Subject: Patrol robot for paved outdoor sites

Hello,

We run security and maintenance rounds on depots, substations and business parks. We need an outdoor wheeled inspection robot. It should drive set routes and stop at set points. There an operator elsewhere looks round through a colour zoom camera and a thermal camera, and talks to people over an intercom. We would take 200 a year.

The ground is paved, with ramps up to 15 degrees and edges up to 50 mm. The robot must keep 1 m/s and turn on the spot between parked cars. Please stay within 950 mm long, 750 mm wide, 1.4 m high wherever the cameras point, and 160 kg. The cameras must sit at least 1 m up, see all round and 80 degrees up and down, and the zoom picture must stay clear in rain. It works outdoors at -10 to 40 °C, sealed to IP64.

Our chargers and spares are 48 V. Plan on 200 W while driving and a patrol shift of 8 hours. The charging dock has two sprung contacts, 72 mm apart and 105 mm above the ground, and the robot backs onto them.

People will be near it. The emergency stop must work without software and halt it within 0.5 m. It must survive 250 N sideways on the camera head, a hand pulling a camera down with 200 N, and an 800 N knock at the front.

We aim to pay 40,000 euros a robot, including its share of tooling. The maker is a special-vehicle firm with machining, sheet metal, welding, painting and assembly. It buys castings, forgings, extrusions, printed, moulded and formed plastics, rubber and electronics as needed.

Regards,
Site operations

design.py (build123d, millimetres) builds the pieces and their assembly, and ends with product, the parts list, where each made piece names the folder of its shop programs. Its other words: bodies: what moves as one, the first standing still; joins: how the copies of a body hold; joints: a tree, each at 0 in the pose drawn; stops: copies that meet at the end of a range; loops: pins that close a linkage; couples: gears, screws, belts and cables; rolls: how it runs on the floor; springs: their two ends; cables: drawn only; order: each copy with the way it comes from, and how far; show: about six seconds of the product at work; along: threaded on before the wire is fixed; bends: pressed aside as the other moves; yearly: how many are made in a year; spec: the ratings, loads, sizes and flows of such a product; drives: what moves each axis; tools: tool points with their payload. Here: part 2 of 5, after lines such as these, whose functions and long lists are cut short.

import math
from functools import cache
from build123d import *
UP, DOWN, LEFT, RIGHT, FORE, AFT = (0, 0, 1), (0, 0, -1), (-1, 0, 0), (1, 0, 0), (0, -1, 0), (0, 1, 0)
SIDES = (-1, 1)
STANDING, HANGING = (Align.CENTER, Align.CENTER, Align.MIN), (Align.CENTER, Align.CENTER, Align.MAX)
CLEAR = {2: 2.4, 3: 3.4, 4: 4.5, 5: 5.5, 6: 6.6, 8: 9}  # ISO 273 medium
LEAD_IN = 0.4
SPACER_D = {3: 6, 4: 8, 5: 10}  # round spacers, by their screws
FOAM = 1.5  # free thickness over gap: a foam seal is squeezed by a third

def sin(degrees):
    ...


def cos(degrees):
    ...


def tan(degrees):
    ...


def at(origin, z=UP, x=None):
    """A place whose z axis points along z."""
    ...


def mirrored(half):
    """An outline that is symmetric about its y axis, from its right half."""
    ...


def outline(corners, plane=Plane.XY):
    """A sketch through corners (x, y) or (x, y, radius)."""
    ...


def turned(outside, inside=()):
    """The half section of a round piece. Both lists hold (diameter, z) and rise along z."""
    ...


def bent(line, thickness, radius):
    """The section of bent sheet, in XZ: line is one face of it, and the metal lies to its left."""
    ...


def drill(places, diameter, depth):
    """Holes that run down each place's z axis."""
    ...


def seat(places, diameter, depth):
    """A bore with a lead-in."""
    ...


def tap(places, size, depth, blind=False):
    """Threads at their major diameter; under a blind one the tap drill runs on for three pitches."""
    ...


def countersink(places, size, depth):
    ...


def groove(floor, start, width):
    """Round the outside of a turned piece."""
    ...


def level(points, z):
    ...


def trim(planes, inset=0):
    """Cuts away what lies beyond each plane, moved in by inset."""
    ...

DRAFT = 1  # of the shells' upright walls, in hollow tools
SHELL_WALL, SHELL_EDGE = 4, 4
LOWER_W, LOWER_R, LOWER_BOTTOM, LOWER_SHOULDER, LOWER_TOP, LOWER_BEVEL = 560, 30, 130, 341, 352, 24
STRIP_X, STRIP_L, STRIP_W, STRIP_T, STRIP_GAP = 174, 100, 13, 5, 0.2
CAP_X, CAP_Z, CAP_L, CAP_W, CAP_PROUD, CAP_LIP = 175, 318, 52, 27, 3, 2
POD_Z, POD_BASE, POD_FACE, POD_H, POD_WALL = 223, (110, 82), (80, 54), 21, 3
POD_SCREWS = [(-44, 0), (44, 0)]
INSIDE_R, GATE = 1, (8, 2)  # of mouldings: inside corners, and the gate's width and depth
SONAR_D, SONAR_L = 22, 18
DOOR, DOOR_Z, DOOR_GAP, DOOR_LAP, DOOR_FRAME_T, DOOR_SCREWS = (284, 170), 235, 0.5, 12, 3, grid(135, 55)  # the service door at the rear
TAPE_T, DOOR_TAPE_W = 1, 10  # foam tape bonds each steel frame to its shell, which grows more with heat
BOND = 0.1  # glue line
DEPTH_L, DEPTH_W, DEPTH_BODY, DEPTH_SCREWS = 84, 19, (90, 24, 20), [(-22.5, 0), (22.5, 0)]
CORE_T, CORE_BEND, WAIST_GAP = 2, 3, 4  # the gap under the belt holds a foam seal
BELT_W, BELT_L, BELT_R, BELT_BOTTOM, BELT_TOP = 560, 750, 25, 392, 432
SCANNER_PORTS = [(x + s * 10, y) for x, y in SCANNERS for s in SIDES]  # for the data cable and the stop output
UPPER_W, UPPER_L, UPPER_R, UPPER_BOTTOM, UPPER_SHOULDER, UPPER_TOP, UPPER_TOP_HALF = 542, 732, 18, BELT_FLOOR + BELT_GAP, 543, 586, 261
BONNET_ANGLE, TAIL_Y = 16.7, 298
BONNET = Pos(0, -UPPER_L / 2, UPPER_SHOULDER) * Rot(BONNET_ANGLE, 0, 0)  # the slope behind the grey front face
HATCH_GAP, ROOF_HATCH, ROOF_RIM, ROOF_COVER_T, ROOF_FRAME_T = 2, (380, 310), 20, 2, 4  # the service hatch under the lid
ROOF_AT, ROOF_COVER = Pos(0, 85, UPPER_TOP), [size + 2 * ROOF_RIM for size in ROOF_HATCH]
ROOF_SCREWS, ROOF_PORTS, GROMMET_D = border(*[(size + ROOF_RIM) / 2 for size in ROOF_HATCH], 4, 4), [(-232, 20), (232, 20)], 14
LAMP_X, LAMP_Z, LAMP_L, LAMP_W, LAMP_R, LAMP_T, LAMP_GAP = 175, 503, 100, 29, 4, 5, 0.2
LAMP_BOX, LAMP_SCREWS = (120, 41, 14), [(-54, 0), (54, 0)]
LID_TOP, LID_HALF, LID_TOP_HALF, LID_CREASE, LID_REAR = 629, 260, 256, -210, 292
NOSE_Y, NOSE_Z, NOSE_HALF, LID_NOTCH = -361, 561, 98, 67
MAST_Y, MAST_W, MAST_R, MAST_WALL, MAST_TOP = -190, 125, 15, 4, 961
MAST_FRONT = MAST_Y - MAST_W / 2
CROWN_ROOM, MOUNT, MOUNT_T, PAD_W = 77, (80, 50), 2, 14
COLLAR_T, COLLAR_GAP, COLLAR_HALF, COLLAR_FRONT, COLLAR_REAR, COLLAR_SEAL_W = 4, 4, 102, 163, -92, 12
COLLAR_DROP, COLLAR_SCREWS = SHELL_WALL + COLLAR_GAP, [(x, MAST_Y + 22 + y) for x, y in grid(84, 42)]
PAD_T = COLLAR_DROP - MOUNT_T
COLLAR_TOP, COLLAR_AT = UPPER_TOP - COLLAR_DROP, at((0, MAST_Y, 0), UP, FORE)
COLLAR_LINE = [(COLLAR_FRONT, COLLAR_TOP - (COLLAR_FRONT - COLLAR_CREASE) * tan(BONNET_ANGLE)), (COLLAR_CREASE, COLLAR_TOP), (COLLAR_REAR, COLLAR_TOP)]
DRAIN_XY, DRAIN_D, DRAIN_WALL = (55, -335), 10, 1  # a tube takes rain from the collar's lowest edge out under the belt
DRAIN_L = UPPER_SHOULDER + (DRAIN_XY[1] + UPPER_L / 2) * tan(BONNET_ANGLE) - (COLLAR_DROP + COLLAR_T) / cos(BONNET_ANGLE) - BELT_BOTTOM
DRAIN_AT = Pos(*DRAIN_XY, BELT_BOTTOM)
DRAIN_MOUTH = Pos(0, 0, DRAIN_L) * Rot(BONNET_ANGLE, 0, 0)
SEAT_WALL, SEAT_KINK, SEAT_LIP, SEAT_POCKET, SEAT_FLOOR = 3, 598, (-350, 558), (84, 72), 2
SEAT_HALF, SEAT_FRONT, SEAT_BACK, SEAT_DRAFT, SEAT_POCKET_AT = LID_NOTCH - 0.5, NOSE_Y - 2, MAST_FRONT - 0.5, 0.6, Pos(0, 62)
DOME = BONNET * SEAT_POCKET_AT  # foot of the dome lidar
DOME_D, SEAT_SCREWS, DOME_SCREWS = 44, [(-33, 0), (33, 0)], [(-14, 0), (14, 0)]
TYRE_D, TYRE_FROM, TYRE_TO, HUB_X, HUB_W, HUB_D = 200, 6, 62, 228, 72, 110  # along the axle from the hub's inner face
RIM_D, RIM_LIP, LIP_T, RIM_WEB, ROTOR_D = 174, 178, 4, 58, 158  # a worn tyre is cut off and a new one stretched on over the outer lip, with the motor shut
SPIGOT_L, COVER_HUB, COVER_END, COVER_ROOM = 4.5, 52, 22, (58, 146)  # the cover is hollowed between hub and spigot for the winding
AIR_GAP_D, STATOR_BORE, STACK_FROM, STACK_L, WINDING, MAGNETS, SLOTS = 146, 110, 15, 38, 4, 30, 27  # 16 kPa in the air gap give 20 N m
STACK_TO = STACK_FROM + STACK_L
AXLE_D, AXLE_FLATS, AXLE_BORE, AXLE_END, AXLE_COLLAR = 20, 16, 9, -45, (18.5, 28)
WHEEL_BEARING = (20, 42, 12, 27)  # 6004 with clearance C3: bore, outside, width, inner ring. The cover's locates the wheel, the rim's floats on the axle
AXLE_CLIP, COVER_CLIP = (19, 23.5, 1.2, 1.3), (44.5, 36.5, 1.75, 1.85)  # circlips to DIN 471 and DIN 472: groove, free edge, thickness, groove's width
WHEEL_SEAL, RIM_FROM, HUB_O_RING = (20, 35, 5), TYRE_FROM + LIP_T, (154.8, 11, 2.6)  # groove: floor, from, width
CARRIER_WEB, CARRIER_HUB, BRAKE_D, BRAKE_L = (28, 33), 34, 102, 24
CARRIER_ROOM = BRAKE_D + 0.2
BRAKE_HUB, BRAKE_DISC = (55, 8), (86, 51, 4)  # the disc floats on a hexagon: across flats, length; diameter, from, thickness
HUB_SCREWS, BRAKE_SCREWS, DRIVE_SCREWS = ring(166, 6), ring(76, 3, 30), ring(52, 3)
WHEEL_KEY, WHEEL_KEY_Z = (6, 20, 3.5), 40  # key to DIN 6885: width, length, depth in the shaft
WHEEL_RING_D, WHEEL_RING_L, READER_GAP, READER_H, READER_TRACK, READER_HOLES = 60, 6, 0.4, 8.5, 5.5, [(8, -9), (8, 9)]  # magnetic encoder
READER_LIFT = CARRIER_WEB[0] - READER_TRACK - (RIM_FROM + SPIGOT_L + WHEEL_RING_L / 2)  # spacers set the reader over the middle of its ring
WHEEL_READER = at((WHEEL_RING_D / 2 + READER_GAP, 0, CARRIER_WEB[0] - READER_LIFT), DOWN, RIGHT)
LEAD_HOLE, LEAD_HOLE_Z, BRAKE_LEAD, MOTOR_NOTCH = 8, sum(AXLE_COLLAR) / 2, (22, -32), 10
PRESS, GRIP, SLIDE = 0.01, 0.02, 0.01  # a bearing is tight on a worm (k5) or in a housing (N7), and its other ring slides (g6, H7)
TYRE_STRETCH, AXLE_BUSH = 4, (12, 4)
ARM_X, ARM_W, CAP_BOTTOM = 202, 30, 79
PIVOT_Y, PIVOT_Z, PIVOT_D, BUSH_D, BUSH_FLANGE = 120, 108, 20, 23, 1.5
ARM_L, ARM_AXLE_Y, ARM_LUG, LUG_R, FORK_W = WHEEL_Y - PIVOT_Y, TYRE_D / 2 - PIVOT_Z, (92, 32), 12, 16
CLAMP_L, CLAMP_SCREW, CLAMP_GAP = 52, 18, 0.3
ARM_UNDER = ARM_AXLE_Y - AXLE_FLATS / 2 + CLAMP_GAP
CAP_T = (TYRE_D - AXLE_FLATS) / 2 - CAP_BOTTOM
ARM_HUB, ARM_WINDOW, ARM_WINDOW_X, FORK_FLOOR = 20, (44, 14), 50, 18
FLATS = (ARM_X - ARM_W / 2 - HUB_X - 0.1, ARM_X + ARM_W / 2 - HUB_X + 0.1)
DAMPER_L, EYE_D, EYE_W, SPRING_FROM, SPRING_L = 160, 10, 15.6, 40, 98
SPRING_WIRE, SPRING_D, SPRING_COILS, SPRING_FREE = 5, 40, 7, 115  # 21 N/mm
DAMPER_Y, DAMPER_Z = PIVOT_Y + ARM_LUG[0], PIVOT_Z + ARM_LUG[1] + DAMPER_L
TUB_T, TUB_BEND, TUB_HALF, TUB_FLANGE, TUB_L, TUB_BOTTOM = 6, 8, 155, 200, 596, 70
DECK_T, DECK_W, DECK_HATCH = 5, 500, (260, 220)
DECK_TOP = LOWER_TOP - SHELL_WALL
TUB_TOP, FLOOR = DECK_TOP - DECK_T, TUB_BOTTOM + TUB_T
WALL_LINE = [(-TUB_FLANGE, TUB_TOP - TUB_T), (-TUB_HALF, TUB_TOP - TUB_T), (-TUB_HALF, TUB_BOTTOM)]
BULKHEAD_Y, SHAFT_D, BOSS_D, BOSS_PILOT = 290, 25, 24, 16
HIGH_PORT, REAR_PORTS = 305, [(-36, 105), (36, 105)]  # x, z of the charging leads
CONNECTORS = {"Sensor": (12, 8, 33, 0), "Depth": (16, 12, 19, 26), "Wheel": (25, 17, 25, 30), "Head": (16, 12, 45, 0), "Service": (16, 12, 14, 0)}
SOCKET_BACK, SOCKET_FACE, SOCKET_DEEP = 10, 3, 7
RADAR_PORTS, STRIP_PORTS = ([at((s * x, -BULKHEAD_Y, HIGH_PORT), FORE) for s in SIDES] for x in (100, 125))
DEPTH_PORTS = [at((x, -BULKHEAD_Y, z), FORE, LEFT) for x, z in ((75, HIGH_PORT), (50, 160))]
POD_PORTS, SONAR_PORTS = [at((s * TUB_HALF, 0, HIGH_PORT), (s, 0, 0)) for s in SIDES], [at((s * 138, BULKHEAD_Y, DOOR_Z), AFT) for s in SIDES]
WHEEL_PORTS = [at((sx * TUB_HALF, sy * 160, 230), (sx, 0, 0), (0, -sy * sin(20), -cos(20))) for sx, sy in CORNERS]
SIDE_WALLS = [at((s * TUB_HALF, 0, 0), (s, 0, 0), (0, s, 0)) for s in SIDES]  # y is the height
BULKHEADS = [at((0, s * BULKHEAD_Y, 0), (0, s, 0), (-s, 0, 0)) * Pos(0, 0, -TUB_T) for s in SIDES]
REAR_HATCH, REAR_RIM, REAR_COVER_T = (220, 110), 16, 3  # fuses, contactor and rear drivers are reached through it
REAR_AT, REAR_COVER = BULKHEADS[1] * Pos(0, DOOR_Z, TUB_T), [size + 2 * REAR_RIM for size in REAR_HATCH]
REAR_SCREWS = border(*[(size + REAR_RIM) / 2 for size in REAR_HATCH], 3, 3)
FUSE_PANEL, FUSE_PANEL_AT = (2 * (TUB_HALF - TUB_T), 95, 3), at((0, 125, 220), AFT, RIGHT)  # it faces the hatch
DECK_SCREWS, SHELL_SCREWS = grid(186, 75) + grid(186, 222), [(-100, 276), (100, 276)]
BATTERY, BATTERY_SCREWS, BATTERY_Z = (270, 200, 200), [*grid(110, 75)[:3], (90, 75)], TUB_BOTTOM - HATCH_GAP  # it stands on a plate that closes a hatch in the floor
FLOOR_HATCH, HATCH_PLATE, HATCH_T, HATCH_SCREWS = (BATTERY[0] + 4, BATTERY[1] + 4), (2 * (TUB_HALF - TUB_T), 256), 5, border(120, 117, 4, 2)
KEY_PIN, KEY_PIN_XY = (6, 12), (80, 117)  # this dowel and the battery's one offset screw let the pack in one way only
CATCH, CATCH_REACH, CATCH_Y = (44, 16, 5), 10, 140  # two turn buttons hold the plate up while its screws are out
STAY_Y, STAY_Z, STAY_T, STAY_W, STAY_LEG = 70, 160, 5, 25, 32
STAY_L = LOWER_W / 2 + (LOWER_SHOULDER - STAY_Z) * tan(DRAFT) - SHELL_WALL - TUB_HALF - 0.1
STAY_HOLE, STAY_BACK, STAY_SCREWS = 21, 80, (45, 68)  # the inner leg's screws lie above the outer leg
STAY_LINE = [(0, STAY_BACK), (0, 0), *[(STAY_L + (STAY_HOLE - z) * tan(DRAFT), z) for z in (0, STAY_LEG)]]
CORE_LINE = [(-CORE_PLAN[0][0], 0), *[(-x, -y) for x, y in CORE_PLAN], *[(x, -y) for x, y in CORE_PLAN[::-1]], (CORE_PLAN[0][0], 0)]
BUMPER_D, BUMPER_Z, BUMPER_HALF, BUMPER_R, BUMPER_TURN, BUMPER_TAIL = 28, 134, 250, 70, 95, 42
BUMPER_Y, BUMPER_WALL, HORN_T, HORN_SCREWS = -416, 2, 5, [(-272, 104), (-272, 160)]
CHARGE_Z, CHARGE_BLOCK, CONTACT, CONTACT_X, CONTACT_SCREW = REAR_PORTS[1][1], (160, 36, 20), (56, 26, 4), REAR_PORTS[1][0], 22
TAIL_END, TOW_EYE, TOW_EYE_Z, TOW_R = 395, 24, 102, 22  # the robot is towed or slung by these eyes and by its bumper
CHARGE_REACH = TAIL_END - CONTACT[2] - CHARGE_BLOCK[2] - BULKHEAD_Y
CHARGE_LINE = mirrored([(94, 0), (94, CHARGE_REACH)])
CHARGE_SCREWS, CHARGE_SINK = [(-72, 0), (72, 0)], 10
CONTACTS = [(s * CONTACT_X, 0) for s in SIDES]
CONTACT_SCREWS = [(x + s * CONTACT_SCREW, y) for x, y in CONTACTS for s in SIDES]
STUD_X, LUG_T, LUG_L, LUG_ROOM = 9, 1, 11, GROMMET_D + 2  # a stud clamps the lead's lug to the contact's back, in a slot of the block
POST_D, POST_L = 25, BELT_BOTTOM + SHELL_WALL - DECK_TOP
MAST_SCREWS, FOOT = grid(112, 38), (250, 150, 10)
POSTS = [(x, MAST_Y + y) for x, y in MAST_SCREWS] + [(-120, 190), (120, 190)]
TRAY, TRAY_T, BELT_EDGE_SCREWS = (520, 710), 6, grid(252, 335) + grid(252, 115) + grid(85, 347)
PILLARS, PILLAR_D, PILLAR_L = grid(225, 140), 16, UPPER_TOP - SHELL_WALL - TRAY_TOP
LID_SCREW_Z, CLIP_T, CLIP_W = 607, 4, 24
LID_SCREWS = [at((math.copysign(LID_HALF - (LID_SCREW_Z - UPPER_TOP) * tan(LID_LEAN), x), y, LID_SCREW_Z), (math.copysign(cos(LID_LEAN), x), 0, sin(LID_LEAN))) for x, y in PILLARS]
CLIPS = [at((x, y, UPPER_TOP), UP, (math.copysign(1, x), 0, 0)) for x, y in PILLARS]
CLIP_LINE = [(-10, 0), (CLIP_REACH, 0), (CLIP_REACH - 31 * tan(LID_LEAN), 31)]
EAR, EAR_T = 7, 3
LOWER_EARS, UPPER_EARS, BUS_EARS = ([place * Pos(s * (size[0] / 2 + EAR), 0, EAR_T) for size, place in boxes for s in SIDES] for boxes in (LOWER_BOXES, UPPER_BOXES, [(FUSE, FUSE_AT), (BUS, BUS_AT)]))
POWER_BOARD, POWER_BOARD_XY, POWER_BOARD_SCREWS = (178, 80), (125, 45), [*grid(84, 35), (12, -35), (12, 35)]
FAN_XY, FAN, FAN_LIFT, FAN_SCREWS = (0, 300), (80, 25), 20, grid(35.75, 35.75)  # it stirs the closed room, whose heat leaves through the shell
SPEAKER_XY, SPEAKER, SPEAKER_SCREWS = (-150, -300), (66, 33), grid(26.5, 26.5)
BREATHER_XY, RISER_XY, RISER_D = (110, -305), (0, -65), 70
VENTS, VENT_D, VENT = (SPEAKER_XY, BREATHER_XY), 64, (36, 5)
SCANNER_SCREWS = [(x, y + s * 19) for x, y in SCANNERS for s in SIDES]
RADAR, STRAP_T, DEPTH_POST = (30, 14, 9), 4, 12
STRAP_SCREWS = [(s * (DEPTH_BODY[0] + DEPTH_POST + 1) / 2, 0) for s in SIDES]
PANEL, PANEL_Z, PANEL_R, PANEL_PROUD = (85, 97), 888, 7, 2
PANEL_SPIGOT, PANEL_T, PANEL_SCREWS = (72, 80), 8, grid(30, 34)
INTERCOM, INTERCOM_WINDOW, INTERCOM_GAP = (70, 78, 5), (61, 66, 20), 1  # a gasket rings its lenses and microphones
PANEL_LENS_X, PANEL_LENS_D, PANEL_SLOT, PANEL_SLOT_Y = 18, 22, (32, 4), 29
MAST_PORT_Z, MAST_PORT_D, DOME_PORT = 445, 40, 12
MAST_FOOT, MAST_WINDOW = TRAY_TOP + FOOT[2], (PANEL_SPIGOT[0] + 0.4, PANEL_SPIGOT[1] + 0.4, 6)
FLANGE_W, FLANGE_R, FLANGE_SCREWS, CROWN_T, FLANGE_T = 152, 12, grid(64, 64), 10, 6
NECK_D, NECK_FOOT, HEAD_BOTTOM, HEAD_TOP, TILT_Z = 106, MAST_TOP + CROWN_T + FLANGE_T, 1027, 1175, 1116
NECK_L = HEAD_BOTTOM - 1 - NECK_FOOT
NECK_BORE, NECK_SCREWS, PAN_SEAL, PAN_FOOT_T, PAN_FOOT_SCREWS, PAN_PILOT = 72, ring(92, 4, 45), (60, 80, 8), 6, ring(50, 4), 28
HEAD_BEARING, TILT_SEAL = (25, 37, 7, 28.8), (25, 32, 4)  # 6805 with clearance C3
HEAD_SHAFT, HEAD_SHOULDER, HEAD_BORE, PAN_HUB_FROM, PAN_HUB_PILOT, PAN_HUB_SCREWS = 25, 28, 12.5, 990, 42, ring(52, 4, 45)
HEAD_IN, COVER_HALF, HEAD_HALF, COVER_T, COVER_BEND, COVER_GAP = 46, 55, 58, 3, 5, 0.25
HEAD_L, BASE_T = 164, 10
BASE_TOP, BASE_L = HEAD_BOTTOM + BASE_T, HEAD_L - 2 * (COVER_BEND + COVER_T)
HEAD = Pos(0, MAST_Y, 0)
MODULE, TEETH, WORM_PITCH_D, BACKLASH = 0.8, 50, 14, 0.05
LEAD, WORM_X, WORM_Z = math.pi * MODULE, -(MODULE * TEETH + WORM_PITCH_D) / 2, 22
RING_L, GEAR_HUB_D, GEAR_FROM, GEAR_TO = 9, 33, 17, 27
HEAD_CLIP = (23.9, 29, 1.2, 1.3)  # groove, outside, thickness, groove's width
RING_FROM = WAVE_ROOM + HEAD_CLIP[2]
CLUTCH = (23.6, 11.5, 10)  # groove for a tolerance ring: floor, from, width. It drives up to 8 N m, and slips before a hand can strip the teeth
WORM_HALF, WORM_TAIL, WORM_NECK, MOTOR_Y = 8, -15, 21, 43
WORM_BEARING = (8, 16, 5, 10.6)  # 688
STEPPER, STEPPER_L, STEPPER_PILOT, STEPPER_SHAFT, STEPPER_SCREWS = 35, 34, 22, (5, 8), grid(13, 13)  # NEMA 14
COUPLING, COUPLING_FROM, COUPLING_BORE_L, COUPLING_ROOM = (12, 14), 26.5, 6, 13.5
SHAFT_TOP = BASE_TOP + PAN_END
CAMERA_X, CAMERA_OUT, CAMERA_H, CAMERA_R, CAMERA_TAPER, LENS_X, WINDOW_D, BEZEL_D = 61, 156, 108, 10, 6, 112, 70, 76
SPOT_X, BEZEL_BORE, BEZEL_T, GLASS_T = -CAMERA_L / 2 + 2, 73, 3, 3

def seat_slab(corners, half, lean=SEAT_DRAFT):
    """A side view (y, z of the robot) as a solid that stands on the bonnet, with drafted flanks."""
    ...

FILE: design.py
def inside_corners(part):
    """The edges at which two walls meet in a hollow, at more than 45 degrees."""
    found = []
    for edge in part.edges():
        normals = [face.normal_at(edge @ 0.5) for face in part.faces() if edge in face.edges()]
        if normals[0].get_angle(normals[-1]) > 45 and part.is_inside(edge @ 0.5 + (normals[0] - normals[-1]) * 0.1):
            found.append(edge)
    return found


def seat_body():
    """The outside of the dome seat."""
    foot, face = UPPER_SHOULDER - 5, SEAT_BACK - SEAT_WALL
    cheek = [(face, NOSE_Z + (face - NOSE_Y) * (LID_TOP - NOSE_Z) / (LID_CREASE - NOSE_Y)), (SEAT_FRONT, NOSE_Z - 1)]
    with BuildPart() as body:
        add(seat_slab([(SEAT_FRONT, foot), (SEAT_BACK, foot), (SEAT_BACK, LID_TOP), (face, LID_TOP), *cheek], SEAT_HALF))
        add(seat_slab([(SEAT_FRONT, UPPER_SHOULDER + 5), SEAT_LIP, (face, SEAT_KINK), (face, LID_TOP), (SEAT_FRONT, LID_TOP)], SEAT_HALF - SEAT_WALL, -SEAT_DRAFT), mode=Mode.SUBTRACT)
        with BuildSketch(SEAT_POCKET_AT * Pos(0, 0, SEAT_FLOOR)):
            RectangleRounded(*SEAT_POCKET, 3)
        extrude(amount=24, taper=-1, mode=Mode.SUBTRACT)
        fillet(inside_corners(body.solid()), INSIDE_R)
    return body.part


def make_dome_seat():
    """The blue seat between the lid's cheeks; z = 0 is its underside, on the bonnet."""
    under = SEAT_WALL * 1.1
    with BuildPart() as hollow:
        add(seat_slab([(SEAT_FRONT - 4, UPPER_SHOULDER - 5), (SEAT_LIP[0] + 1, SEAT_LIP[1] - under), (SEAT_BACK + 3, SEAT_KINK - under + 2.5), (SEAT_BACK + 3, UPPER_SHOULDER - 5)], SEAT_HALF - SEAT_WALL))
        with BuildSketch(SEAT_POCKET_AT):
            RectangleRounded(SEAT_POCKET[0] + 2 * SEAT_WALL, SEAT_POCKET[1] + 2 * SEAT_WALL, 3 + SEAT_WALL)
        extrude(amount=30, taper=-1, mode=Mode.SUBTRACT)
    with BuildPart() as blue:
        add(seat_body())
        add(hollow.part, mode=Mode.SUBTRACT)
        fillet(inside_corners(blue.solid()), INSIDE_R)
        drill([SEAT_POCKET_AT * Pos(0, 0, SEAT_FLOOR)], DOME_D + 7, SEAT_FLOOR)
        drill([SEAT_POCKET_AT * Pos(*p, SEAT_FLOOR) for p in SEAT_SCREWS], CLEAR[3], SEAT_FLOOR)
    return blue.part


def pod_body(inset=0):
    lean = (POD_BASE[0] - POD_FACE[0]) / 2 / POD_H
    with BuildPart() as body:
        for (length, width), z, radius, less in ((POD_BASE, 0, 10, inset * math.hypot(1, lean)), (POD_FACE, POD_H - inset, 6, inset * (math.hypot(1, lean) - lean))):
            with BuildSketch(Plane.XY.offset(z)):
                RectangleRounded(length - 2 * less, width - 2 * less, radius - less)
        loft()
        if inset:
            fillet(body.edges().group_by(Axis.Z)[-1], INSIDE_R)
        else:
            with BuildSketch(Pos(0, -POD_BASE[1] / 2)):  # a pad for the gate, on the edge that faces the ground
                Rectangle(GATE[0] + 2, POD_WALL, align=(Align.CENTER, Align.MIN))
            extrude(amount=GATE[1] + 0.5, taper=1)
    return body.part


def make_side_pod():
    with BuildPart() as hollow:
        add(pod_body(POD_WALL))
        with Locations(*POD_SCREWS):
            Cone(2.9, 3.2, POD_H, align=STANDING, mode=Mode.SUBTRACT)
    with BuildPart() as pod:
        add(pod_body())
        add(hollow.part, mode=Mode.SUBTRACT)
        drill([(0, 0, POD_H)], SONAR_D + 2 * BOND, POD_WALL)
        with Locations(*POD_SCREWS):
            Cone(1.25, 1.15, 11, align=STANDING, mode=Mode.SUBTRACT)  # pilots of tapping screws
    return pod.part


def make_oval_cap():
    """The cover of a radar module, face down."""
    with BuildPart() as cap:
        with BuildSketch():
            SlotOverall(CAP_L, CAP_W)
        extrude(amount=CAP_PROUD)
        chamfer(cap.edges().group_by(Axis.Z)[0], 1)
        with BuildSketch(Plane.XY.offset(CAP_PROUD)):
            SlotOverall(CAP_L - 2 * CAP_LIP - 0.4, CAP_W - 2 * CAP_LIP - 0.4)
        extrude(amount=SHELL_WALL - 0.4)
        with BuildSketch(Plane.XY.offset(CAP_PROUD - 1)):
            Rectangle(RADAR[0] + 0.4, RADAR[1] + 0.4)
        extrude(amount=10, mode=Mode.SUBTRACT)
    return cap.part


def make_light_strip():
    with BuildPart() as strip:
        with BuildSketch():
            SlotOverall(STRIP_L, STRIP_W)
        extrude(amount=STRIP_T)
    return strip.part


def make_lamp_lens():
    with BuildPart() as lens:
        with BuildSketch():
            RectangleRounded(LAMP_L, LAMP_W, LAMP_R)
        extrude(amount=LAMP_T)
    return lens.part


def make_lamp_housing():
    with BuildPart() as housing:
        with BuildSketch():
            RectangleRounded(*LAMP_BOX[:2], 4)
            RectangleRounded(LAMP_L - 4, LAMP_W - 4, 2, mode=Mode.SUBTRACT)
            with Locations(*LAMP_SCREWS):
                Circle(1.2, mode=Mode.SUBTRACT)  # pilots of tapping screws
        extrude(amount=LAMP_BOX[2])
    return housing.part


def make_camera_post():
    """Two are bonded behind the recess panel at each depth camera; z = 0 is the face that takes the strap."""
    with BuildPart() as post:
        with BuildSketch():
            RectangleRounded(DEPTH_POST, DEPTH_BODY[1], 2)
            Circle(1.2, mode=Mode.SUBTRACT)  # pilot of a tapping screw
        extrude(amount=DEPTH_BODY[2] - BOND)
    return post.part


def make_camera_strap():
    with BuildPart() as strap:
        with BuildSketch():
            RectangleRounded(2 * STRAP_SCREWS[1][0] + DEPTH_POST, DEPTH_BODY[1], 2)
        extrude(amount=STRAP_T)
        drill(level(DEPTH_SCREWS + STRAP_SCREWS, STRAP_T), CLEAR[3], STRAP_T)
        drill([(0, 0, STRAP_T)], 12, STRAP_T)
    return strap.part


def make_roof_frame():
    """Bonded under the roof, round the hatch."""
    with BuildPart() as frame:
        with BuildSketch():
            RectangleRounded(*ROOF_COVER, 12)
            RectangleRounded(*ROOF_HATCH, 12, mode=Mode.SUBTRACT)
        extrude(amount=ROOF_FRAME_T)
        tap(level(ROOF_SCREWS, ROOF_FRAME_T), 4, ROOF_FRAME_T)
    return frame.part


def make_roof_tape():
    """It is pierced for the cover's screws."""
    with BuildPart() as tape:
        with BuildSketch():
            RectangleRounded(*ROOF_COVER, 12)
            RectangleRounded(*ROOF_HATCH, 12, mode=Mode.SUBTRACT)
        extrude(amount=TAPE_T)
        drill(level(ROOF_SCREWS, TAPE_T), CLEAR[5], TAPE_T)
    return tape.part


def make_roof_cover():
    with BuildPart() as cover:
        with BuildSketch():
            RectangleRounded(*ROOF_COVER, 12)
        extrude(amount=ROOF_COVER_T)
        drill(level(ROOF_SCREWS, ROOF_COVER_T), CLEAR[4], ROOF_COVER_T)
    return cover.part


def gasket(outside, inside, gap, screws=(), size=None):
    """Foam, as cut. Spacers lie in its holes and set the gap."""
    with BuildPart() as foam:
        with BuildSketch():
            RectangleRounded(*outside)
            RectangleRounded(*inside, mode=Mode.SUBTRACT)
        extrude(amount=FOAM * gap)
        if screws:
            drill(level(screws, FOAM * gap), SPACER_D[size] + 0.2, FOAM * gap)
    return foam.part


def make_roof_gasket():
    return gasket((*ROOF_COVER, 12), (*ROOF_HATCH, 12), HATCH_GAP, ROOF_SCREWS, 4)


# ---------------------------------------------------------------- chassis and decks
def make_floor():
    with BuildPart() as floor:
        Box(2 * (TUB_HALF - TUB_T), TUB_L, TUB_T, align=STANDING)
        with BuildSketch():
            RectangleRounded(*FLOOR_HATCH, 10)
        extrude(amount=TUB_T, mode=Mode.SUBTRACT)
        tap(level([*HATCH_SCREWS, *[(0, s * CATCH_Y) for s in SIDES]], TUB_T), 5, TUB_T)
        drill([(*KEY_PIN_XY, TUB_T)], KEY_PIN[0] - PRESS, TUB_T)
        tap([(ear.position.X, ear.position.Y, TUB_T) for ear in LOWER_EARS], 4, TUB_T)
    return floor.part


def make_battery_plate():
    with BuildPart() as plate:
        with BuildSketch():
            RectangleRounded(*HATCH_PLATE, 10)
        extrude(amount=HATCH_T)
        countersink([at((*p, 0), DOWN) for p in HATCH_SCREWS], 5, HATCH_T)
        countersink([at((*p, 0), DOWN) for p in BATTERY_SCREWS], 6, HATCH_T)
        drill([(*KEY_PIN_XY, HATCH_T)], KEY_PIN[0] + 1, HATCH_T)
    return plate.part


def make_battery_gasket():
    return gasket((*HATCH_PLATE, 10), (*FLOOR_HATCH, 10), HATCH_GAP, [*HATCH_SCREWS, KEY_PIN_XY], 5)


def make_battery_catch():
    with BuildPart() as catch:
        with BuildSketch():
            with Locations((CATCH_REACH, 0)):
                SlotOverall(*CATCH[:2])
        extrude(amount=CATCH[2])
        countersink([(0, 0, CATCH[2])], 5, CATCH[2])
    return catch.part


def make_side_wall():
    """The left wall; turned round, it is the right one."""
    face = SIDE_WALLS[0]
    with BuildPart() as wall:
        extrude(bent(WALL_LINE, TUB_T, TUB_BEND), TUB_L / 2, both=True)
        drill([face * Pos(s * PIVOT_Y, PIVOT_Z) for s in SIDES], SHAFT_D + 0.3, TUB_T)
        drill([face * Pos(s * DAMPER_Y, DAMPER_Z) for s in SIDES], BOSS_PILOT + 0.3, TUB_T)
        tap(WHEEL_PORTS[::2], CONNECTORS["Wheel"][0], TUB_T)
        tap(POD_PORTS[:1], CONNECTORS["Sensor"][0], TUB_T)
        tap([face * Pos(s * STAY_Y, STAY_Z - STAY_HOLE + z) for s in SIDES for z in STAY_SCREWS], 5, TUB_T)
        tap([face * Pos(s * y, z) for y, z in HORN_SCREWS for s in SIDES], 6, TUB_T)
        tap([(x, y, TUB_TOP) for x, y in DECK_SCREWS if x < 0], 6, TUB_T)
    return wall.part


def make_bulkhead():
    inside, bend = TUB_HALF - TUB_T, TUB_BEND + TUB_T
    with BuildPart() as plate:
        with BuildSketch():  # its top corners reach out over the side walls' bends
            add(outline(mirrored([(inside, FLOOR), (inside, TUB_TOP - bend), (inside + 8, TUB_TOP - bend), (inside + 8, TUB_TOP)])))
            with Locations(*[(s * (inside + bend), TUB_TOP - bend) for s in SIDES]):
                Circle(bend + 0.2, mode=Mode.SUBTRACT)
        extrude(amount=TUB_T)
    return plate.part


def make_front_bulkhead():
    with BuildPart() as plate:
        add(make_bulkhead())
        tap([BULKHEADS[0].inverse() * port for port in RADAR_PORTS + STRIP_PORTS], CONNECTORS["Sensor"][0], TUB_T)
        tap([BULKHEADS[0].inverse() * port for port in DEPTH_PORTS], CONNECTORS["Depth"][0], TUB_T)
    return plate.part


def make_rear_bulkhead():
    with BuildPart() as plate:
        add(make_bulkhead())
        with BuildSketch(Pos(0, DOOR_Z)):
            RectangleRounded(*REAR_HATCH, 10)
        extrude(amount=TUB_T, mode=Mode.SUBTRACT)
        drill(level(REAR_PORTS, TUB_T), GROMMET_D, TUB_T)
        tap([(x, DOOR_Z + y, TUB_T) for x, y in REAR_SCREWS], 4, TUB_T)
        tap([BULKHEADS[1].inverse() * port for port in SONAR_PORTS], CONNECTORS["Sensor"][0], TUB_T)
    return plate.part


def make_rear_cover():
    with BuildPart() as cover:
        with BuildSketch():
            RectangleRounded(*REAR_COVER, 8)
        extrude(amount=REAR_COVER_T)
        drill(level(REAR_SCREWS, REAR_COVER_T), CLEAR[4], REAR_COVER_T)
    return cover.part


def make_rear_gasket():
    return gasket((*REAR_COVER, 8), (*REAR_HATCH, 10), HATCH_GAP, REAR_SCREWS, 4)


def make_fuse_panel():
    with BuildPart() as panel:
        Box(*FUSE_PANEL, align=STANDING)
        tap([FUSE_PANEL_AT.inverse() * ear * Pos(0, 0, FUSE_PANEL[2] - EAR_T) for ear in BUS_EARS], 4, FUSE_PANEL[2])
    return panel.part


def stepped(*steps):
    """(diameter, z) points from (diameter, from, to) steps; a fourth and fifth number chamfer a step's two ends."""
    points = []
    for d, z0, z1, *edges in steps:
        c0, c1 = (*edges, 0, 0)[:2]
        points += [(d - 2 * c0, z0), (d, z0 + abs(c0))][not c0 :] + [(d, z1 - abs(c1)), (d - 2 * c1, z1)][: 1 + bool(c1)]
    return points


SHAFT_SHOULDER, SHAFT_END = ARM_X - ARM_W / 2 - BUSH_FLANGE, ARM_X + ARM_W / 2 + BUSH_FLANGE + 0.2
CROSS_SHAFT = stepped((PIVOT_D - 0.04, -SHAFT_END, -SHAFT_SHOULDER, 1), (SHAFT_D, -SHAFT_SHOULDER, SHAFT_SHOULDER), (PIVOT_D - 0.04, SHAFT_SHOULDER, SHAFT_END, 0, 1))
BOSS_L = ARM_X - FORK_W / 2 - TUB_HALF
PIN_SUNK = ARM_W - FORK_W  # the upper damper pin's shoulder (ISO 7379) stands this deep in a bore of its boss, which takes the bending off its thread
DAMPER_BOSS = stepped((BOSS_PILOT, 1 - TUB_T, 0, 0.5), (BOSS_D, 0, BOSS_L, 0, 1))
BOSS_BORE = stepped((EYE_D, BOSS_L - PIN_SUNK, BOSS_L, 0, -LEAD_IN))
POST = stepped((POST_D, 0, POST_L, 0.5, 0.5))
PILLAR = stepped((PILLAR_D, 0, PILLAR_L, 0.5, 0.5))


def make_cross_shaft():
    with BuildPart() as shaft:
        revolve(turned(CROSS_SHAFT), Axis.Z)
        tap([at((0, 0, s * SHAFT_END), (0, 0, s)) for s in SIDES], 8, 18, blind=True)
    return shaft.part


def make_damper_boss():
    with BuildPart() as boss:
        revolve(turned(DAMPER_BOSS), Axis.Z)
        revolve(turned(BOSS_BORE), Axis.Z, mode=Mode.SUBTRACT)
        tap([(0, 0, BOSS_L - PIN_SUNK)], 8, 15, blind=True)
    return boss.part


def make_post():
    with BuildPart() as post:
        revolve(turned(POST), Axis.Z)
        tap([(0, 0, POST_L), at((0, 0, 0), DOWN)], 8, 17, blind=True)
    return post.part


def make_pillar():
    with BuildPart() as pillar:
        revolve(turned(PILLAR), Axis.Z)
        tap([(0, 0, PILLAR_L), at((0, 0, 0), DOWN)], 5, 15, blind=True)
    return pillar.part


def make_main_deck():
    with BuildPart() as deck:
        with BuildSketch():
            RectangleRounded(DECK_W, TUB_L, 12)
            RectangleRounded(*DECK_HATCH, 20, mode=Mode.SUBTRACT)
        extrude(amount=DECK_T)
        drill(level(DECK_SCREWS, DECK_T), CLEAR[6], DECK_T)
        drill(level(POSTS, DECK_T), CLEAR[8], DECK_T)
        tap(level(SHELL_SCREWS, DECK_T), 5, DECK_T)
    return deck.part


def make_waist_core():
    """Half of the wall between the decks; it stands on its edge."""
    with BuildPart() as core:
        extrude(bent(CORE_LINE, CORE_T, CORE_BEND), (BELT_BOTTOM - WAIST_GAP - DECK_TOP) / 2, both=True)
    return core.part


def make_upper_deck():
    with BuildPart() as deck:
        with BuildSketch():
            RectangleRounded(*TRAY, 20)
        extrude(amount=TRAY_T)
        drill(level(POSTS, TRAY_T), CLEAR[8], TRAY_T)
        drill(level(PILLARS, TRAY_T), CLEAR[5], TRAY_T)
        drill([(*RISER_XY, TRAY_T)], RISER_D + 6, TRAY_T)  # the belt's smaller hole keeps the cables off this edge
        drill(level([*SCANNER_PORTS, DRAIN_XY], TRAY_T), GROMMET_D, TRAY_T)
        drill(level(SCANNER_SCREWS, TRAY_T), CLEAR[3], TRAY_T)
        drill(level(VENTS, TRAY_T), VENT_D, TRAY_T)
        tap(level(BELT_EDGE_SCREWS, TRAY_T), 5, TRAY_T)
        tap([Pos(*FAN_XY) * Pos(*p, TRAY_T) for p in FAN_SCREWS], 4, TRAY_T)
        tap([Pos(*SPEAKER_XY) * Pos(*p, TRAY_T) for p in SPEAKER_SCREWS], 3, TRAY_T)
        tap([Pos(*POWER_BOARD_XY) * Pos(*p, TRAY_T) for p in POWER_BOARD_SCREWS], 3, TRAY_T)
        tap([(ear.position.X, ear.position.Y, TRAY_T) for ear in UPPER_EARS], 4, TRAY_T)
    return deck.part


def make_shell_stay():
    with BuildPart() as stay:
        extrude(bent(STAY_LINE, STAY_T, STAY_T), STAY_W / 2, both=True)
        drill([at((0, 0, z), LEFT) for z in STAY_SCREWS], CLEAR[5], STAY_T)
        tap([at((STAY_L, 0, STAY_HOLE), (cos(DRAFT), 0, sin(DRAFT)))], 5, STAY_T)
    return stay.part


def make_lid_clip():
    with BuildPart() as clip:
        extrude(bent(CLIP_LINE, CLIP_T, CLIP_T), CLIP_W / 2, both=True)
        drill([(0, 0, CLIP_T)], CLEAR[5], CLIP_T)
        tap([CLIPS[0].inverse() * LID_SCREWS[0] * Pos(0, 0, -SHELL_WALL)], 4, CLIP_T)
    return clip.part


def bumper_path():
    with BuildLine() as path:
        middle = Line((-BUMPER_HALF, 0), (BUMPER_HALF, 0))
        curl = JernArc(middle @ 1, (1, 0), BUMPER_R, BUMPER_TURN)
        tail = PolarLine(curl @ 1, BUMPER_TAIL, BUMPER_TURN)
        mirror([curl, tail], Plane.YZ)
    return path.wire()


BUMPER_END = (BUMPER_HALF + BUMPER_R * sin(BUMPER_TURN) + BUMPER_TAIL * cos(BUMPER_TURN), BUMPER_R * (1 - cos(BUMPER_TURN)) + BUMPER_TAIL * sin(BUMPER_TURN))
BUMPER_AT = Pos(0, BUMPER_Y, BUMPER_Z)

BUMPER_ENDS = [at((s * BUMPER_END[0], BUMPER_END[1], 0), (s * cos(BUMPER_TURN), sin(BUMPER_TURN), 0)) for s in SIDES]


def make_bumper():
    with BuildPart() as tube:
        with BuildSketch(BUMPER_ENDS[0]):
            Circle(BUMPER_D / 2)
            Circle(BUMPER_D / 2 - BUMPER_WALL, mode=Mode.SUBTRACT)
        sweep(path=bumper_path())
    return tube.part


def make_bumper_horn():
    (y, low), (_, high) = HORN_SCREWS
    under = LOWER_BOTTOM - 4
    with BuildPart() as horn:
        extrude(outline([(BUMPER_Y + 3, BUMPER_Z), (BUMPER_Y + 3, BUMPER_Z - 22, 4), (BUMPER_Y + 30, low - 12, 20), (y + 16, low - 16, 8), (y + 16, high + 16, 8),
                         (y - 22, high + 16, 8), (y - 40, under, 12), (BUMPER_Y + 24, under, 4), (BUMPER_Y + 20, BUMPER_Z + 4, 2), (BUMPER_Y + 8, BUMPER_Z + 4)]), HORN_T)
        drill([(BUMPER_Y, BUMPER_Z, HORN_T)], BUMPER_D + 0.1, HORN_T)
        drill(level(HORN_SCREWS, HORN_T), CLEAR[6], HORN_T)
    return horn.part


def make_tow_lug():
    (y, low), (_, high) = HORN_SCREWS
    under, over = TOW_EYE_Z - TOW_R, TOW_EYE_Z + TOW_R
    with BuildPart() as lug:
        extrude(outline([(-y - 16, under, 8), (TAIL_END, under, TOW_R - 1), (TAIL_END, over, TOW_R - 1), (40 - y, over, 12), (22 - y, high + 16, 8), (-y - 16, high + 16, 8)]), HORN_T)
        drill([(TAIL_END - TOW_R, TOW_EYE_Z, HORN_T)], TOW_EYE, HORN_T)
        drill([(-y, z, HORN_T) for z in (low, high)], CLEAR[6], HORN_T)
    return lug.part


def make_charge_bracket():
    with BuildPart() as bracket:
        extrude(bent(CHARGE_LINE, TUB_T, TUB_BEND), CHARGE_BLOCK[1] / 2, both=True)
        drill(level(CONTACTS, CHARGE_REACH), GROMMET_D, TUB_T)
        tap(level(CHARGE_SCREWS, CHARGE_REACH), 5, TUB_T)
    return bracket.part


def make_charge_block():
    height = CHARGE_BLOCK[2]
    with BuildPart() as block:
        Box(*CHARGE_BLOCK, align=STANDING)
        drill(level(CHARGE_SCREWS, height), CLEAR[5], height)
        drill(level(CHARGE_SCREWS, height), 10, CHARGE_SINK)
        with BuildSketch():
            with Locations(*[(x + STUD_X / 2, y) for x, y in CONTACTS]):
                SlotCenterToCenter(STUD_X, LUG_ROOM)
        extrude(amount=height, mode=Mode.SUBTRACT)
        tap(level(CONTACT_SCREWS, height), 4, 13, blind=True)
    return block.part


def make_charge_contact():
    with BuildPart() as contact:
        with BuildSketch():
            RectangleRounded(*CONTACT[:2], 4)
        extrude(amount=CONTACT[2])
        countersink([(s * CONTACT_SCREW, 0, CONTACT[2]) for s in SIDES], 4, CONTACT[2])
        countersink([(STUD_X, 0, CONTACT[2])], 4, CONTACT[2])
    return contact.part


# ---------------------------------------------------------------- suspension and wheels
def arm_outline():
    x, y = ARM_LUG
    end = ARM_L + CLAMP_L / 2
    return outline([(-ARM_HUB, -ARM_HUB, ARM_HUB - 1), (ARM_HUB, -ARM_HUB, 20), (2 * ARM_HUB, ARM_UNDER, 20), (end, ARM_UNDER, 3), (end, 10, 8), (x + LUG_R, 15, 8),
                    (x + LUG_R, y + LUG_R, LUG_R - 0.5), (x - LUG_R, y + LUG_R, LUG_R - 0.5), (x - LUG_R, 16, 8), (-ARM_HUB, ARM_HUB, ARM_HUB - 1)])


def make_swing_arm():
    with BuildPart() as arm:
        extrude(arm_outline(), ARM_W / 2, both=True)
        with BuildSketch():
            with Locations((ARM_WINDOW_X, 0)):
                SlotOverall(*ARM_WINDOW)
        extrude(amount=ARM_W / 2, both=True, mode=Mode.SUBTRACT)
        for s in SIDES:
            seat([at((0, 0, s * ARM_W / 2), (0, 0, s))], BUSH_D, ARM_W)
            seat([at((*ARM_LUG, s * ARM_W / 2), (0, 0, s))], EYE_D, ARM_W)
        with Locations((ARM_LUG[0], FORK_FLOOR)):  # the damper's fork
            Box(60, 40, FORK_W, align=(Align.CENTER, Align.MIN, Align.CENTER), mode=Mode.SUBTRACT)
        with Locations((ARM_L, ARM_AXLE_Y)):  # the axle's flats lie in this slot
            Box(AXLE_D + 0.1, AXLE_FLATS, ARM_W, mode=Mode.SUBTRACT)
        tap([at((ARM_L + s * CLAMP_SCREW, ARM_UNDER, 0), FORE) for s in SIDES], 6, 15, blind=True)
    return arm.part


def make_axle_cap():
    with BuildPart() as cap:
        Box(CLAMP_L, ARM_W, CAP_T, align=STANDING)
        drill([(s * CLAMP_SCREW, 0, CAP_T) for s in SIDES], CLEAR[6], CAP_T)
    return cap.part


def make_spring():
    with BuildPart() as spring:
        revolve(turned(stepped((SPRING_D, 0, SPRING_L)), stepped((SPRING_D - 2 * SPRING_WIRE, 0, SPRING_L))), Axis.Z)
    return spring.part


WHEEL_BEARINGS = [AXLE_COLLAR[0] - WHEEL_BEARING[2], RIM_WEB - 1]  # where each begins; the rim's stands proud as the brake hub's pilot
BEARING_END = WHEEL_BEARINGS[1] + WHEEL_BEARING[2]
AXLE_GROOVES = [(AXLE_CLIP[0], start, AXLE_CLIP[3]) for start in (WHEEL_BEARINGS[0] - AXLE_CLIP[3], STACK_TO)]
COVER_GROOVE = (COVER_CLIP[0], AXLE_COLLAR[0], COVER_CLIP[3])
AXLE = stepped((AXLE_D - 0.05, AXLE_END, AXLE_GROOVES[0][1], 1.5), (AXLE_D - SLIDE, WHEEL_BEARINGS[0], AXLE_COLLAR[0]), (WHEEL_BEARING[3] - 1, *AXLE_COLLAR), (AXLE_D - SLIDE, AXLE_COLLAR[1], BEARING_END, 0, 1))
RIM_OUT = stepped((RIM_D, RIM_FROM, TYRE_TO - LIP_T, 0.5), (RIM_LIP, TYRE_TO - LIP_T, TYRE_TO, 0, 1.5), (HUB_D, TYRE_TO, HUB_W, 0, 2))
RIM_IN = [*stepped((ROTOR_D, RIM_FROM, STACK_TO, -0.6), (AIR_GAP_D + 4, STACK_TO, RIM_WEB), (WHEEL_BEARING[1] - GRIP, RIM_WEB, BEARING_END, -0.5), (34, BEARING_END, BEARING_END + 1)), (0, BEARING_END + 1), (0, HUB_W)]
COVER_OUT = stepped((HUB_D, 0, TYRE_FROM, 1.5), (RIM_LIP, TYRE_FROM, RIM_FROM, 0.5), (ROTOR_D - 0.05, RIM_FROM, RIM_FROM + SPIGOT_L, 0, 0.4), (COVER_HUB - 0.05, RIM_FROM + SPIGOT_L, COVER_END, 0, 0.5))
COVER_IN = stepped((WHEEL_SEAL[1], 0, WHEEL_BEARINGS[0], -0.5), (WHEEL_BEARING[1] - GRIP, WHEEL_BEARINGS[0], COVER_END, 0, -0.4))
CARRIER_OUT = stepped((STATOR_BORE + 6, STACK_FROM - 3, STACK_FROM), (STATOR_BORE - 0.05, STACK_FROM, STACK_TO, 0, 0.5))
CARRIER_IN = stepped((CARRIER_ROOM, STACK_FROM - 3, CARRIER_WEB[0]), (AXLE_D + 0.02, CARRIER_WEB[0], STACK_TO, -0.5, -0.3))
BRAKE_HUB_FROM, BRAKE_HUB_OVER = RIM_WEB - BRAKE_HUB[1], BRAKE_HUB[0] / cos(30)  # over the corners
BRAKE_HUB_OUT = [(BRAKE_HUB[0], 0), (BRAKE_HUB[0] + 10, 1.5), (BRAKE_HUB[0] + 10, BRAKE_HUB[1])]
BRAKE_HUB_IN = stepped((WHEEL_BEARING[1] + 0.04, 0, BRAKE_HUB[1], -0.3, -0.3))
COLLAR_OUT, COLLAR_IN = stepped((42, FLATS[1], -0.8, 0.5, 0.5)), stepped((AXLE_D - 0.1, FLATS[1], -0.8))


def key_seat(key, diameter, z):
    """A closed keyway at +x."""
    width, length, depth = key
    with BuildSketch(at((diameter / 2 - depth, 0, z), RIGHT, UP)) as keyway:
        SlotOverall(length, width)
    return keyway.sketch


def hub_keyway(key, diameter):
    """How far a hub's keyway reaches from the axis."""
    return diameter / 2 - key[2] + key[0] + 0.3


def make_axle():
    with BuildPart() as axle:
        revolve(turned(AXLE), Axis.Z)
        for size in AXLE_GROOVES:
            groove(*size)
        drill([at((0, 0, AXLE_END), DOWN)], AXLE_BORE, AXLE_COLLAR[1] - AXLE_END - 1)
        drill([at((0, 0, AXLE_END), DOWN)], *AXLE_BUSH)
        with Locations(*[(s * (AXLE_FLATS / 2 + 5), 0, sum(FLATS) / 2) for s in SIDES]):
            Box(10, AXLE_D, FLATS[1] - FLATS[0], mode=Mode.SUBTRACT)
        extrude(key_seat(WHEEL_KEY, AXLE_D, WHEEL_KEY_Z), 5, mode=Mode.SUBTRACT)
        drill([at((-AXLE_D, 0, LEAD_HOLE_Z), LEFT)], LEAD_HOLE, 2 * AXLE_D)
    return axle.part


def make_rim():
    with BuildPart() as rim:
        revolve(turned(RIM_OUT, RIM_IN), Axis.Z)
        tap([at((*p, RIM_FROM), DOWN) for p in HUB_SCREWS], 4, 11, blind=True)
        countersink(level(DRIVE_SCREWS, HUB_W), 4, HUB_W - RIM_WEB)
    return rim.part


def make_hub_cover():
    floor, start, width = HUB_O_RING
    with BuildPart() as cover:
        revolve(turned(COVER_OUT, COVER_IN), Axis.Z)
        revolve(turned(stepped((ROTOR_D, start, start + width)), stepped((floor, start, start + width))), Axis.Z, mode=Mode.SUBTRACT)
        drill([at((0, 0, COVER_GROOVE[1]), DOWN)], COVER_GROOVE[0], COVER_GROOVE[2])
        with BuildSketch(Plane.XY.offset(RIM_FROM)):
            Circle(COVER_ROOM[1] / 2)
            Circle(COVER_ROOM[0] / 2, mode=Mode.SUBTRACT)
        extrude(amount=SPIGOT_L, mode=Mode.SUBTRACT)
        countersink([at((*p, TYRE_FROM), DOWN) for p in HUB_SCREWS], 4, LIP_T)
    return cover.part


def make_brake_hub():
    """From hexagon bar; its chamfered end finds the brake's disc as the rim is turned."""
    with BuildPart() as hub:
        with BuildSketch():
            RegularPolygon(BRAKE_HUB[0] / 2, 6, major_radius=False)
        extrude(amount=BRAKE_HUB[1])
        revolve(turned(BRAKE_HUB_OUT, BRAKE_HUB_IN), Axis.Z, mode=Mode.INTERSECT)
        tap(level(DRIVE_SCREWS, BRAKE_HUB[1]), 4, BRAKE_HUB[1])
    return hub.part


def make_stator_carrier():
    web = CARRIER_WEB[1] - CARRIER_WEB[0]
    with BuildPart() as carrier:
        revolve(turned(CARRIER_OUT, CARRIER_IN), Axis.Z)
        with BuildSketch(Plane.XY.offset(CARRIER_WEB[1])):  # the brake's room
            Circle(CARRIER_ROOM / 2)
            Circle(CARRIER_HUB / 2, mode=Mode.SUBTRACT)
        extrude(amount=STACK_L, mode=Mode.SUBTRACT)
        Box(hub_keyway(WHEEL_KEY, AXLE_D), WHEEL_KEY[0], RIM_WEB, align=(Align.MIN, Align.CENTER, Align.MIN), mode=Mode.SUBTRACT)
        Box(STATOR_BORE, MOTOR_NOTCH, STACK_FROM + 0.5, align=(Align.MAX, Align.CENTER, Align.MIN), mode=Mode.SUBTRACT)  # for the motor's lead
        drill(level(BRAKE_SCREWS, CARRIER_WEB[1]), CLEAR[4], web)
        drill([(*BRAKE_LEAD, CARRIER_WEB[1])], 7, web)
        tap([WHEEL_READER * Pos(*p, -READER_LIFT) for p in READER_HOLES], 3, web)
    return carrier.part


def make_axle_collar():
    with BuildPart() as collar:
        revolve(turned(COLLAR_OUT, COLLAR_IN), Axis.Z)
    return collar.part


# ---------------------------------------------------------------- mast
def make_mast():
    with BuildPart() as mast:
        with BuildSketch(Plane.XY.offset(MAST_FOOT)):
            RectangleRounded(MAST_W, MAST_W, MAST_R)
            RectangleRounded(MAST_W - 2 * MAST_WALL, MAST_W - 2 * MAST_WALL, MAST_R - MAST_WALL, mode=Mode.SUBTRACT)
        extrude(amount=MAST_TOP - MAST_FOOT)
        with BuildSketch(at((0, -MAST_W / 2, PANEL_Z), FORE, RIGHT)):
            RectangleRounded(*MAST_WINDOW)
        extrude(amount=-MAST_WALL, mode=Mode.SUBTRACT)
        drill([at((0, MAST_W / 2, MAST_PORT_Z), AFT)], MAST_PORT_D, MAST_WALL)
    return mast.part


def make_mast_foot():
    with BuildPart() as foot:
        with BuildSketch():
            RectangleRounded(*FOOT[:2], 12)
            Circle(40, mode=Mode.SUBTRACT)
        extrude(amount=FOOT[2])
        drill(level(MAST_SCREWS, FOOT[2]), CLEAR[8], FOOT[2])
    return foot.part


def make_mast_crown():
    with BuildPart() as crown:
        with BuildSketch():
            RectangleRounded(FLANGE_W - 2, FLANGE_W - 2, FLANGE_R)
            Circle(NECK_D / 2, mode=Mode.SUBTRACT)
        extrude(amount=CROWN_T)
        tap(level(FLANGE_SCREWS, CROWN_T), 6, CROWN_T)
    return crown.part


PANEL_FIELD = mirrored([(15, -26, 4), (32, 0, 12), (15, 26, 4)])


def make_mast_panel():
    back = PANEL_PROUD - PANEL_T
    with BuildPart() as panel:
        with BuildSketch():
            RectangleRounded(*PANEL, PANEL_R)
        extrude(amount=PANEL_PROUD)
        with BuildSketch():
            RectangleRounded(*PANEL_SPIGOT, MAST_WINDOW[2])
        extrude(amount=back)
        extrude(outline(PANEL_FIELD, Plane.XY.offset(PANEL_PROUD)), -0.6, mode=Mode.SUBTRACT)
        with BuildSketch(Plane.XY.offset(PANEL_PROUD)):  # for the microphones
            with Locations(*[(0, s * PANEL_SLOT_Y) for s in SIDES]):
                SlotOverall(*PANEL_SLOT)
        extrude(amount=-PANEL_T, mode=Mode.SUBTRACT)
        drill([(s * PANEL_LENS_X, 0, PANEL_PROUD) for s in SIDES], PANEL_LENS_D, PANEL_T)
        tap([at((*p, back), DOWN) for p in PANEL_SCREWS], 3, 4.8, blind=True)
    return panel.part


def make_intercom_gasket():
    return gasket(INTERCOM, INTERCOM_WINDOW, INTERCOM_GAP, PANEL_SCREWS, 3)


def make_mast_collar():
    """It is pushed against the mast's back and welded all round."""
    play, back = 0.3, COLLAR_AT.inverse()
    hole = MAST_W + 2 * play
    nearest = (MAST_FRONT - 2 * play + UPPER_L / 2 - (COLLAR_DROP + COLLAR_T) * sin(BONNET_ANGLE)) / cos(BONNET_ANGLE)  # where the underside meets the mast's front
    with BuildPart() as collar:
        extrude(bent(COLLAR_LINE, COLLAR_T, COLLAR_T), COLLAR_HALF, both=True)
        with BuildSketch(Pos(play, 0, UPPER_TOP)):
            RectangleRounded(hole, hole, MAST_R)
        with BuildSketch(back * BONNET * Pos(0, nearest + hole / 4)):
            RectangleRounded(hole, hole / 2, MAST_R)
        extrude(amount=-30, mode=Mode.SUBTRACT)
        drill([back * DOME * Pos(0, 0, -COLLAR_DROP)], GROMMET_D, COLLAR_T)
        drill([back * DRAIN_AT * DRAIN_MOUTH * Pos(0, 0, COLLAR_T)], DRAIN_D - 2 * DRAIN_WALL, COLLAR_T)
        tap([back * Pos(*p, COLLAR_TOP) for p in COLLAR_SCREWS], 4, COLLAR_T)
    return collar.part


def make_drain_tube():
    with BuildPart() as tube:
        with BuildSketch():
            Circle(DRAIN_D / 2)
            Circle(DRAIN_D / 2 - DRAIN_WALL, mode=Mode.SUBTRACT)
        extrude(amount=DRAIN_L + DRAIN_D)
        trim([Plane(DRAIN_MOUTH)])
    return tube.part


def make_dome_pad():
    """Two are welded on the collar, which closes their threads from below."""
    with BuildPart() as pad:
        with BuildSketch():
            RectangleRounded(PAD_W, MOUNT[1], 5)
        extrude(amount=PAD_T)
        tap([(0, 0, PAD_T)], 3, PAD_T)
    return pad.part


def make_dome_mount():
    """It lies on the pads, and comes out with the dome lidar."""
    with BuildPart() as mount:
        with BuildSketch():
            RectangleRounded(*MOUNT, 5)
        extrude(amount=MOUNT_T)
        drill([(0, 0, MOUNT_T)], DOME_PORT, MOUNT_T)
        drill(level(SEAT_SCREWS + DOME_SCREWS, MOUNT_T), CLEAR[3], MOUNT_T)
    return mount.part


# ---------------------------------------------------------------- head
SEAT_D = HEAD_SHAFT - SLIDE
PAN_SHOULDER, PAN_TOP, PAN_HUB_L, PAN_SPIGOT = PAN_HUB_FROM - NECK_FOOT, SHAFT_TOP - NECK_FOOT, BASE_TOP - PAN_HUB_FROM, 4
TILT_GROOVES = [CLUTCH, (HEAD_CLIP[0], RING_FROM - HEAD_CLIP[3], HEAD_CLIP[3])]
PAN_GROOVES = [(floor, BASE_TOP - NECK_FOOT + start, width) for floor, start, width in (*TILT_GROOVES, (HEAD_CLIP[0], GEAR_TO, HEAD_CLIP[3]))]  # the last ring keeps the wheel on
HEAD_PORT = HEAD * at((0, 0, NECK_FOOT - PAN_SPIGOT), DOWN)
NECK_OUT = stepped((NECK_D, 0, NECK_L, 0.5, 1))
NECK_IN = stepped((NECK_BORE, 0, NECK_L - PAN_SEAL[2], -0.5), (PAN_SEAL[1], NECK_L - PAN_SEAL[2], NECK_L, 0, -0.8))
PAN_SHAFT = stepped((PAN_PILOT - 0.03, -PAN_SPIGOT, 0, 0.5), (NECK_BORE - 0.05, 0, PAN_FOOT_T, 0, 0.5), (HEAD_SHOULDER, PAN_FOOT_T, PAN_SHOULDER), (SEAT_D, PAN_SHOULDER, PAN_TOP, 0, 1))
PAN_HUB_OUT = stepped((PAN_SEAL[0], 0, PAN_HUB_L - BASE_T, 1), (PAN_HUB_PILOT - 0.03, PAN_HUB_L - BASE_T, PAN_HUB_L, 0, 0.5))
PAN_HUB_IN = stepped((HEAD_BEARING[1] - GRIP, 0, HEAD_BEARING[2], -0.4), (33, HEAD_BEARING[2], PAN_HUB_L - HEAD_BEARING[2]), (HEAD_BEARING[1] - GRIP, PAN_HUB_L - HEAD_BEARING[2], PAN_HUB_L, 0, -0.4))
PLATE_PILOT, SLEEVE = 2, (12, 9.6, 5)  # rubber sleeves line the holes of the cameras' cables: hole, bore, length
TILT_FROM, TILT_TO, TILT_PORT = HEAD_IN - CAMERA_X - PLATE_PILOT, HEAD_IN + CAMERA_X + PLATE_PILOT, HEAD_IN + 4
TILT_SHAFT = stepped((SEAT_D, TILT_FROM, GEAR_TO, 0.5), (HEAD_SHOULDER, GEAR_TO, 2 * HEAD_IN), (SEAT_D, 2 * HEAD_IN, TILT_TO, 0, 0.5))
WHEEL_OUT = stepped((GEAR_HUB_D, RING_L, GEAR_FROM, 0.5), (MODULE * (TEETH + 2), GEAR_FROM, GEAR_TO))
WHEEL_IN = stepped((HEAD_SHAFT + 0.03, RING_L, GEAR_TO, -0.5, -0.5))
WORM_TIP, WORM_ROOT, WORM_SHOULDER, WORM_JOURNAL = WORM_PITCH_D + 2 * MODULE, WORM_PITCH_D - 2.5 * MODULE, 10.2, WORM_BEARING[0] + PRESS / 2
WORM_BEARINGS, WORM_END = (WORM_TAIL - WORM_BEARING[2], WORM_NECK), COUPLING_FROM + COUPLING_BORE_L - 0.2  # where each bearing begins
WORM_CHAMFER = 2  # both ends of the thread are chamfered to below its root, so that it runs out without a feather edge
WORM_GROOVE = LEAD / 2 - 2.5 * MODULE * tan(20) + BACKLASH / 2
WORM = stepped((WORM_JOURNAL, WORM_BEARINGS[0], WORM_TAIL, 0.4), (WORM_SHOULDER, WORM_TAIL, -WORM_HALF), (WORM_TIP, -WORM_HALF, WORM_HALF, WORM_CHAMFER, WORM_CHAMFER), (WORM_SHOULDER, WORM_HALF, WORM_NECK),
               (WORM_JOURNAL, WORM_NECK, WORM_NECK + WORM_BEARING[2], 0, 0.4), (STEPPER_SHAFT[0], WORM_NECK + WORM_BEARING[2], WORM_END, 0, 0.3))
BEZEL_OUT = stepped((BEZEL_BORE - 0.1, -4, 0, 0.4), (BEZEL_D, 0, BEZEL_T, 0, 0.5))
BEZEL_IN = stepped((WINDOW_D - 4, -4, BEZEL_T - GLASS_T), (WINDOW_D + 0.1, BEZEL_T - GLASS_T, BEZEL_T))


def make_neck_flange():
    with BuildPart() as flange:
        with BuildSketch():
            RectangleRounded(FLANGE_W, FLANGE_W, FLANGE_R)
        extrude(amount=FLANGE_T)
        seat([(0, 0, FLANGE_T)], PAN_PILOT, FLANGE_T)
        drill(level(FLANGE_SCREWS, FLANGE_T), CLEAR[6], FLANGE_T)
        drill(level(NECK_SCREWS, FLANGE_T), CLEAR[5], FLANGE_T)
        drill(level(PAN_FOOT_SCREWS, FLANGE_T), CLEAR[4], FLANGE_T)
    return flange.part


def make_neck():
    with BuildPart() as neck:
        revolve(turned(NECK_OUT, NECK_IN), Axis.Z)
        tap([at((*p, 0), DOWN) for p in NECK_SCREWS], 5, 13, blind=True)
    return neck.part


def make_pan_shaft():
    with BuildPart() as shaft:
        revolve(turned(PAN_SHAFT), Axis.Z)
        for size in PAN_GROOVES:
            groove(*size)
        drill([(0, 0, PAN_TOP)], HEAD_BORE, PAN_TOP + PAN_SPIGOT)
        tap([at((0, 0, -PAN_SPIGOT), DOWN)], CONNECTORS["Head"][0], SOCKET_BACK + 2.5, blind=True)
        tap(level(PAN_FOOT_SCREWS, PAN_FOOT_T), 4, PAN_FOOT_T)
    return shaft.part


def make_pan_hub():
    with BuildPart() as hub:
        revolve(turned(PAN_HUB_OUT, PAN_HUB_IN), Axis.Z)
        tap(level(PAN_HUB_SCREWS, PAN_HUB_L - BASE_T), 4, 12, blind=True)
    return hub.part
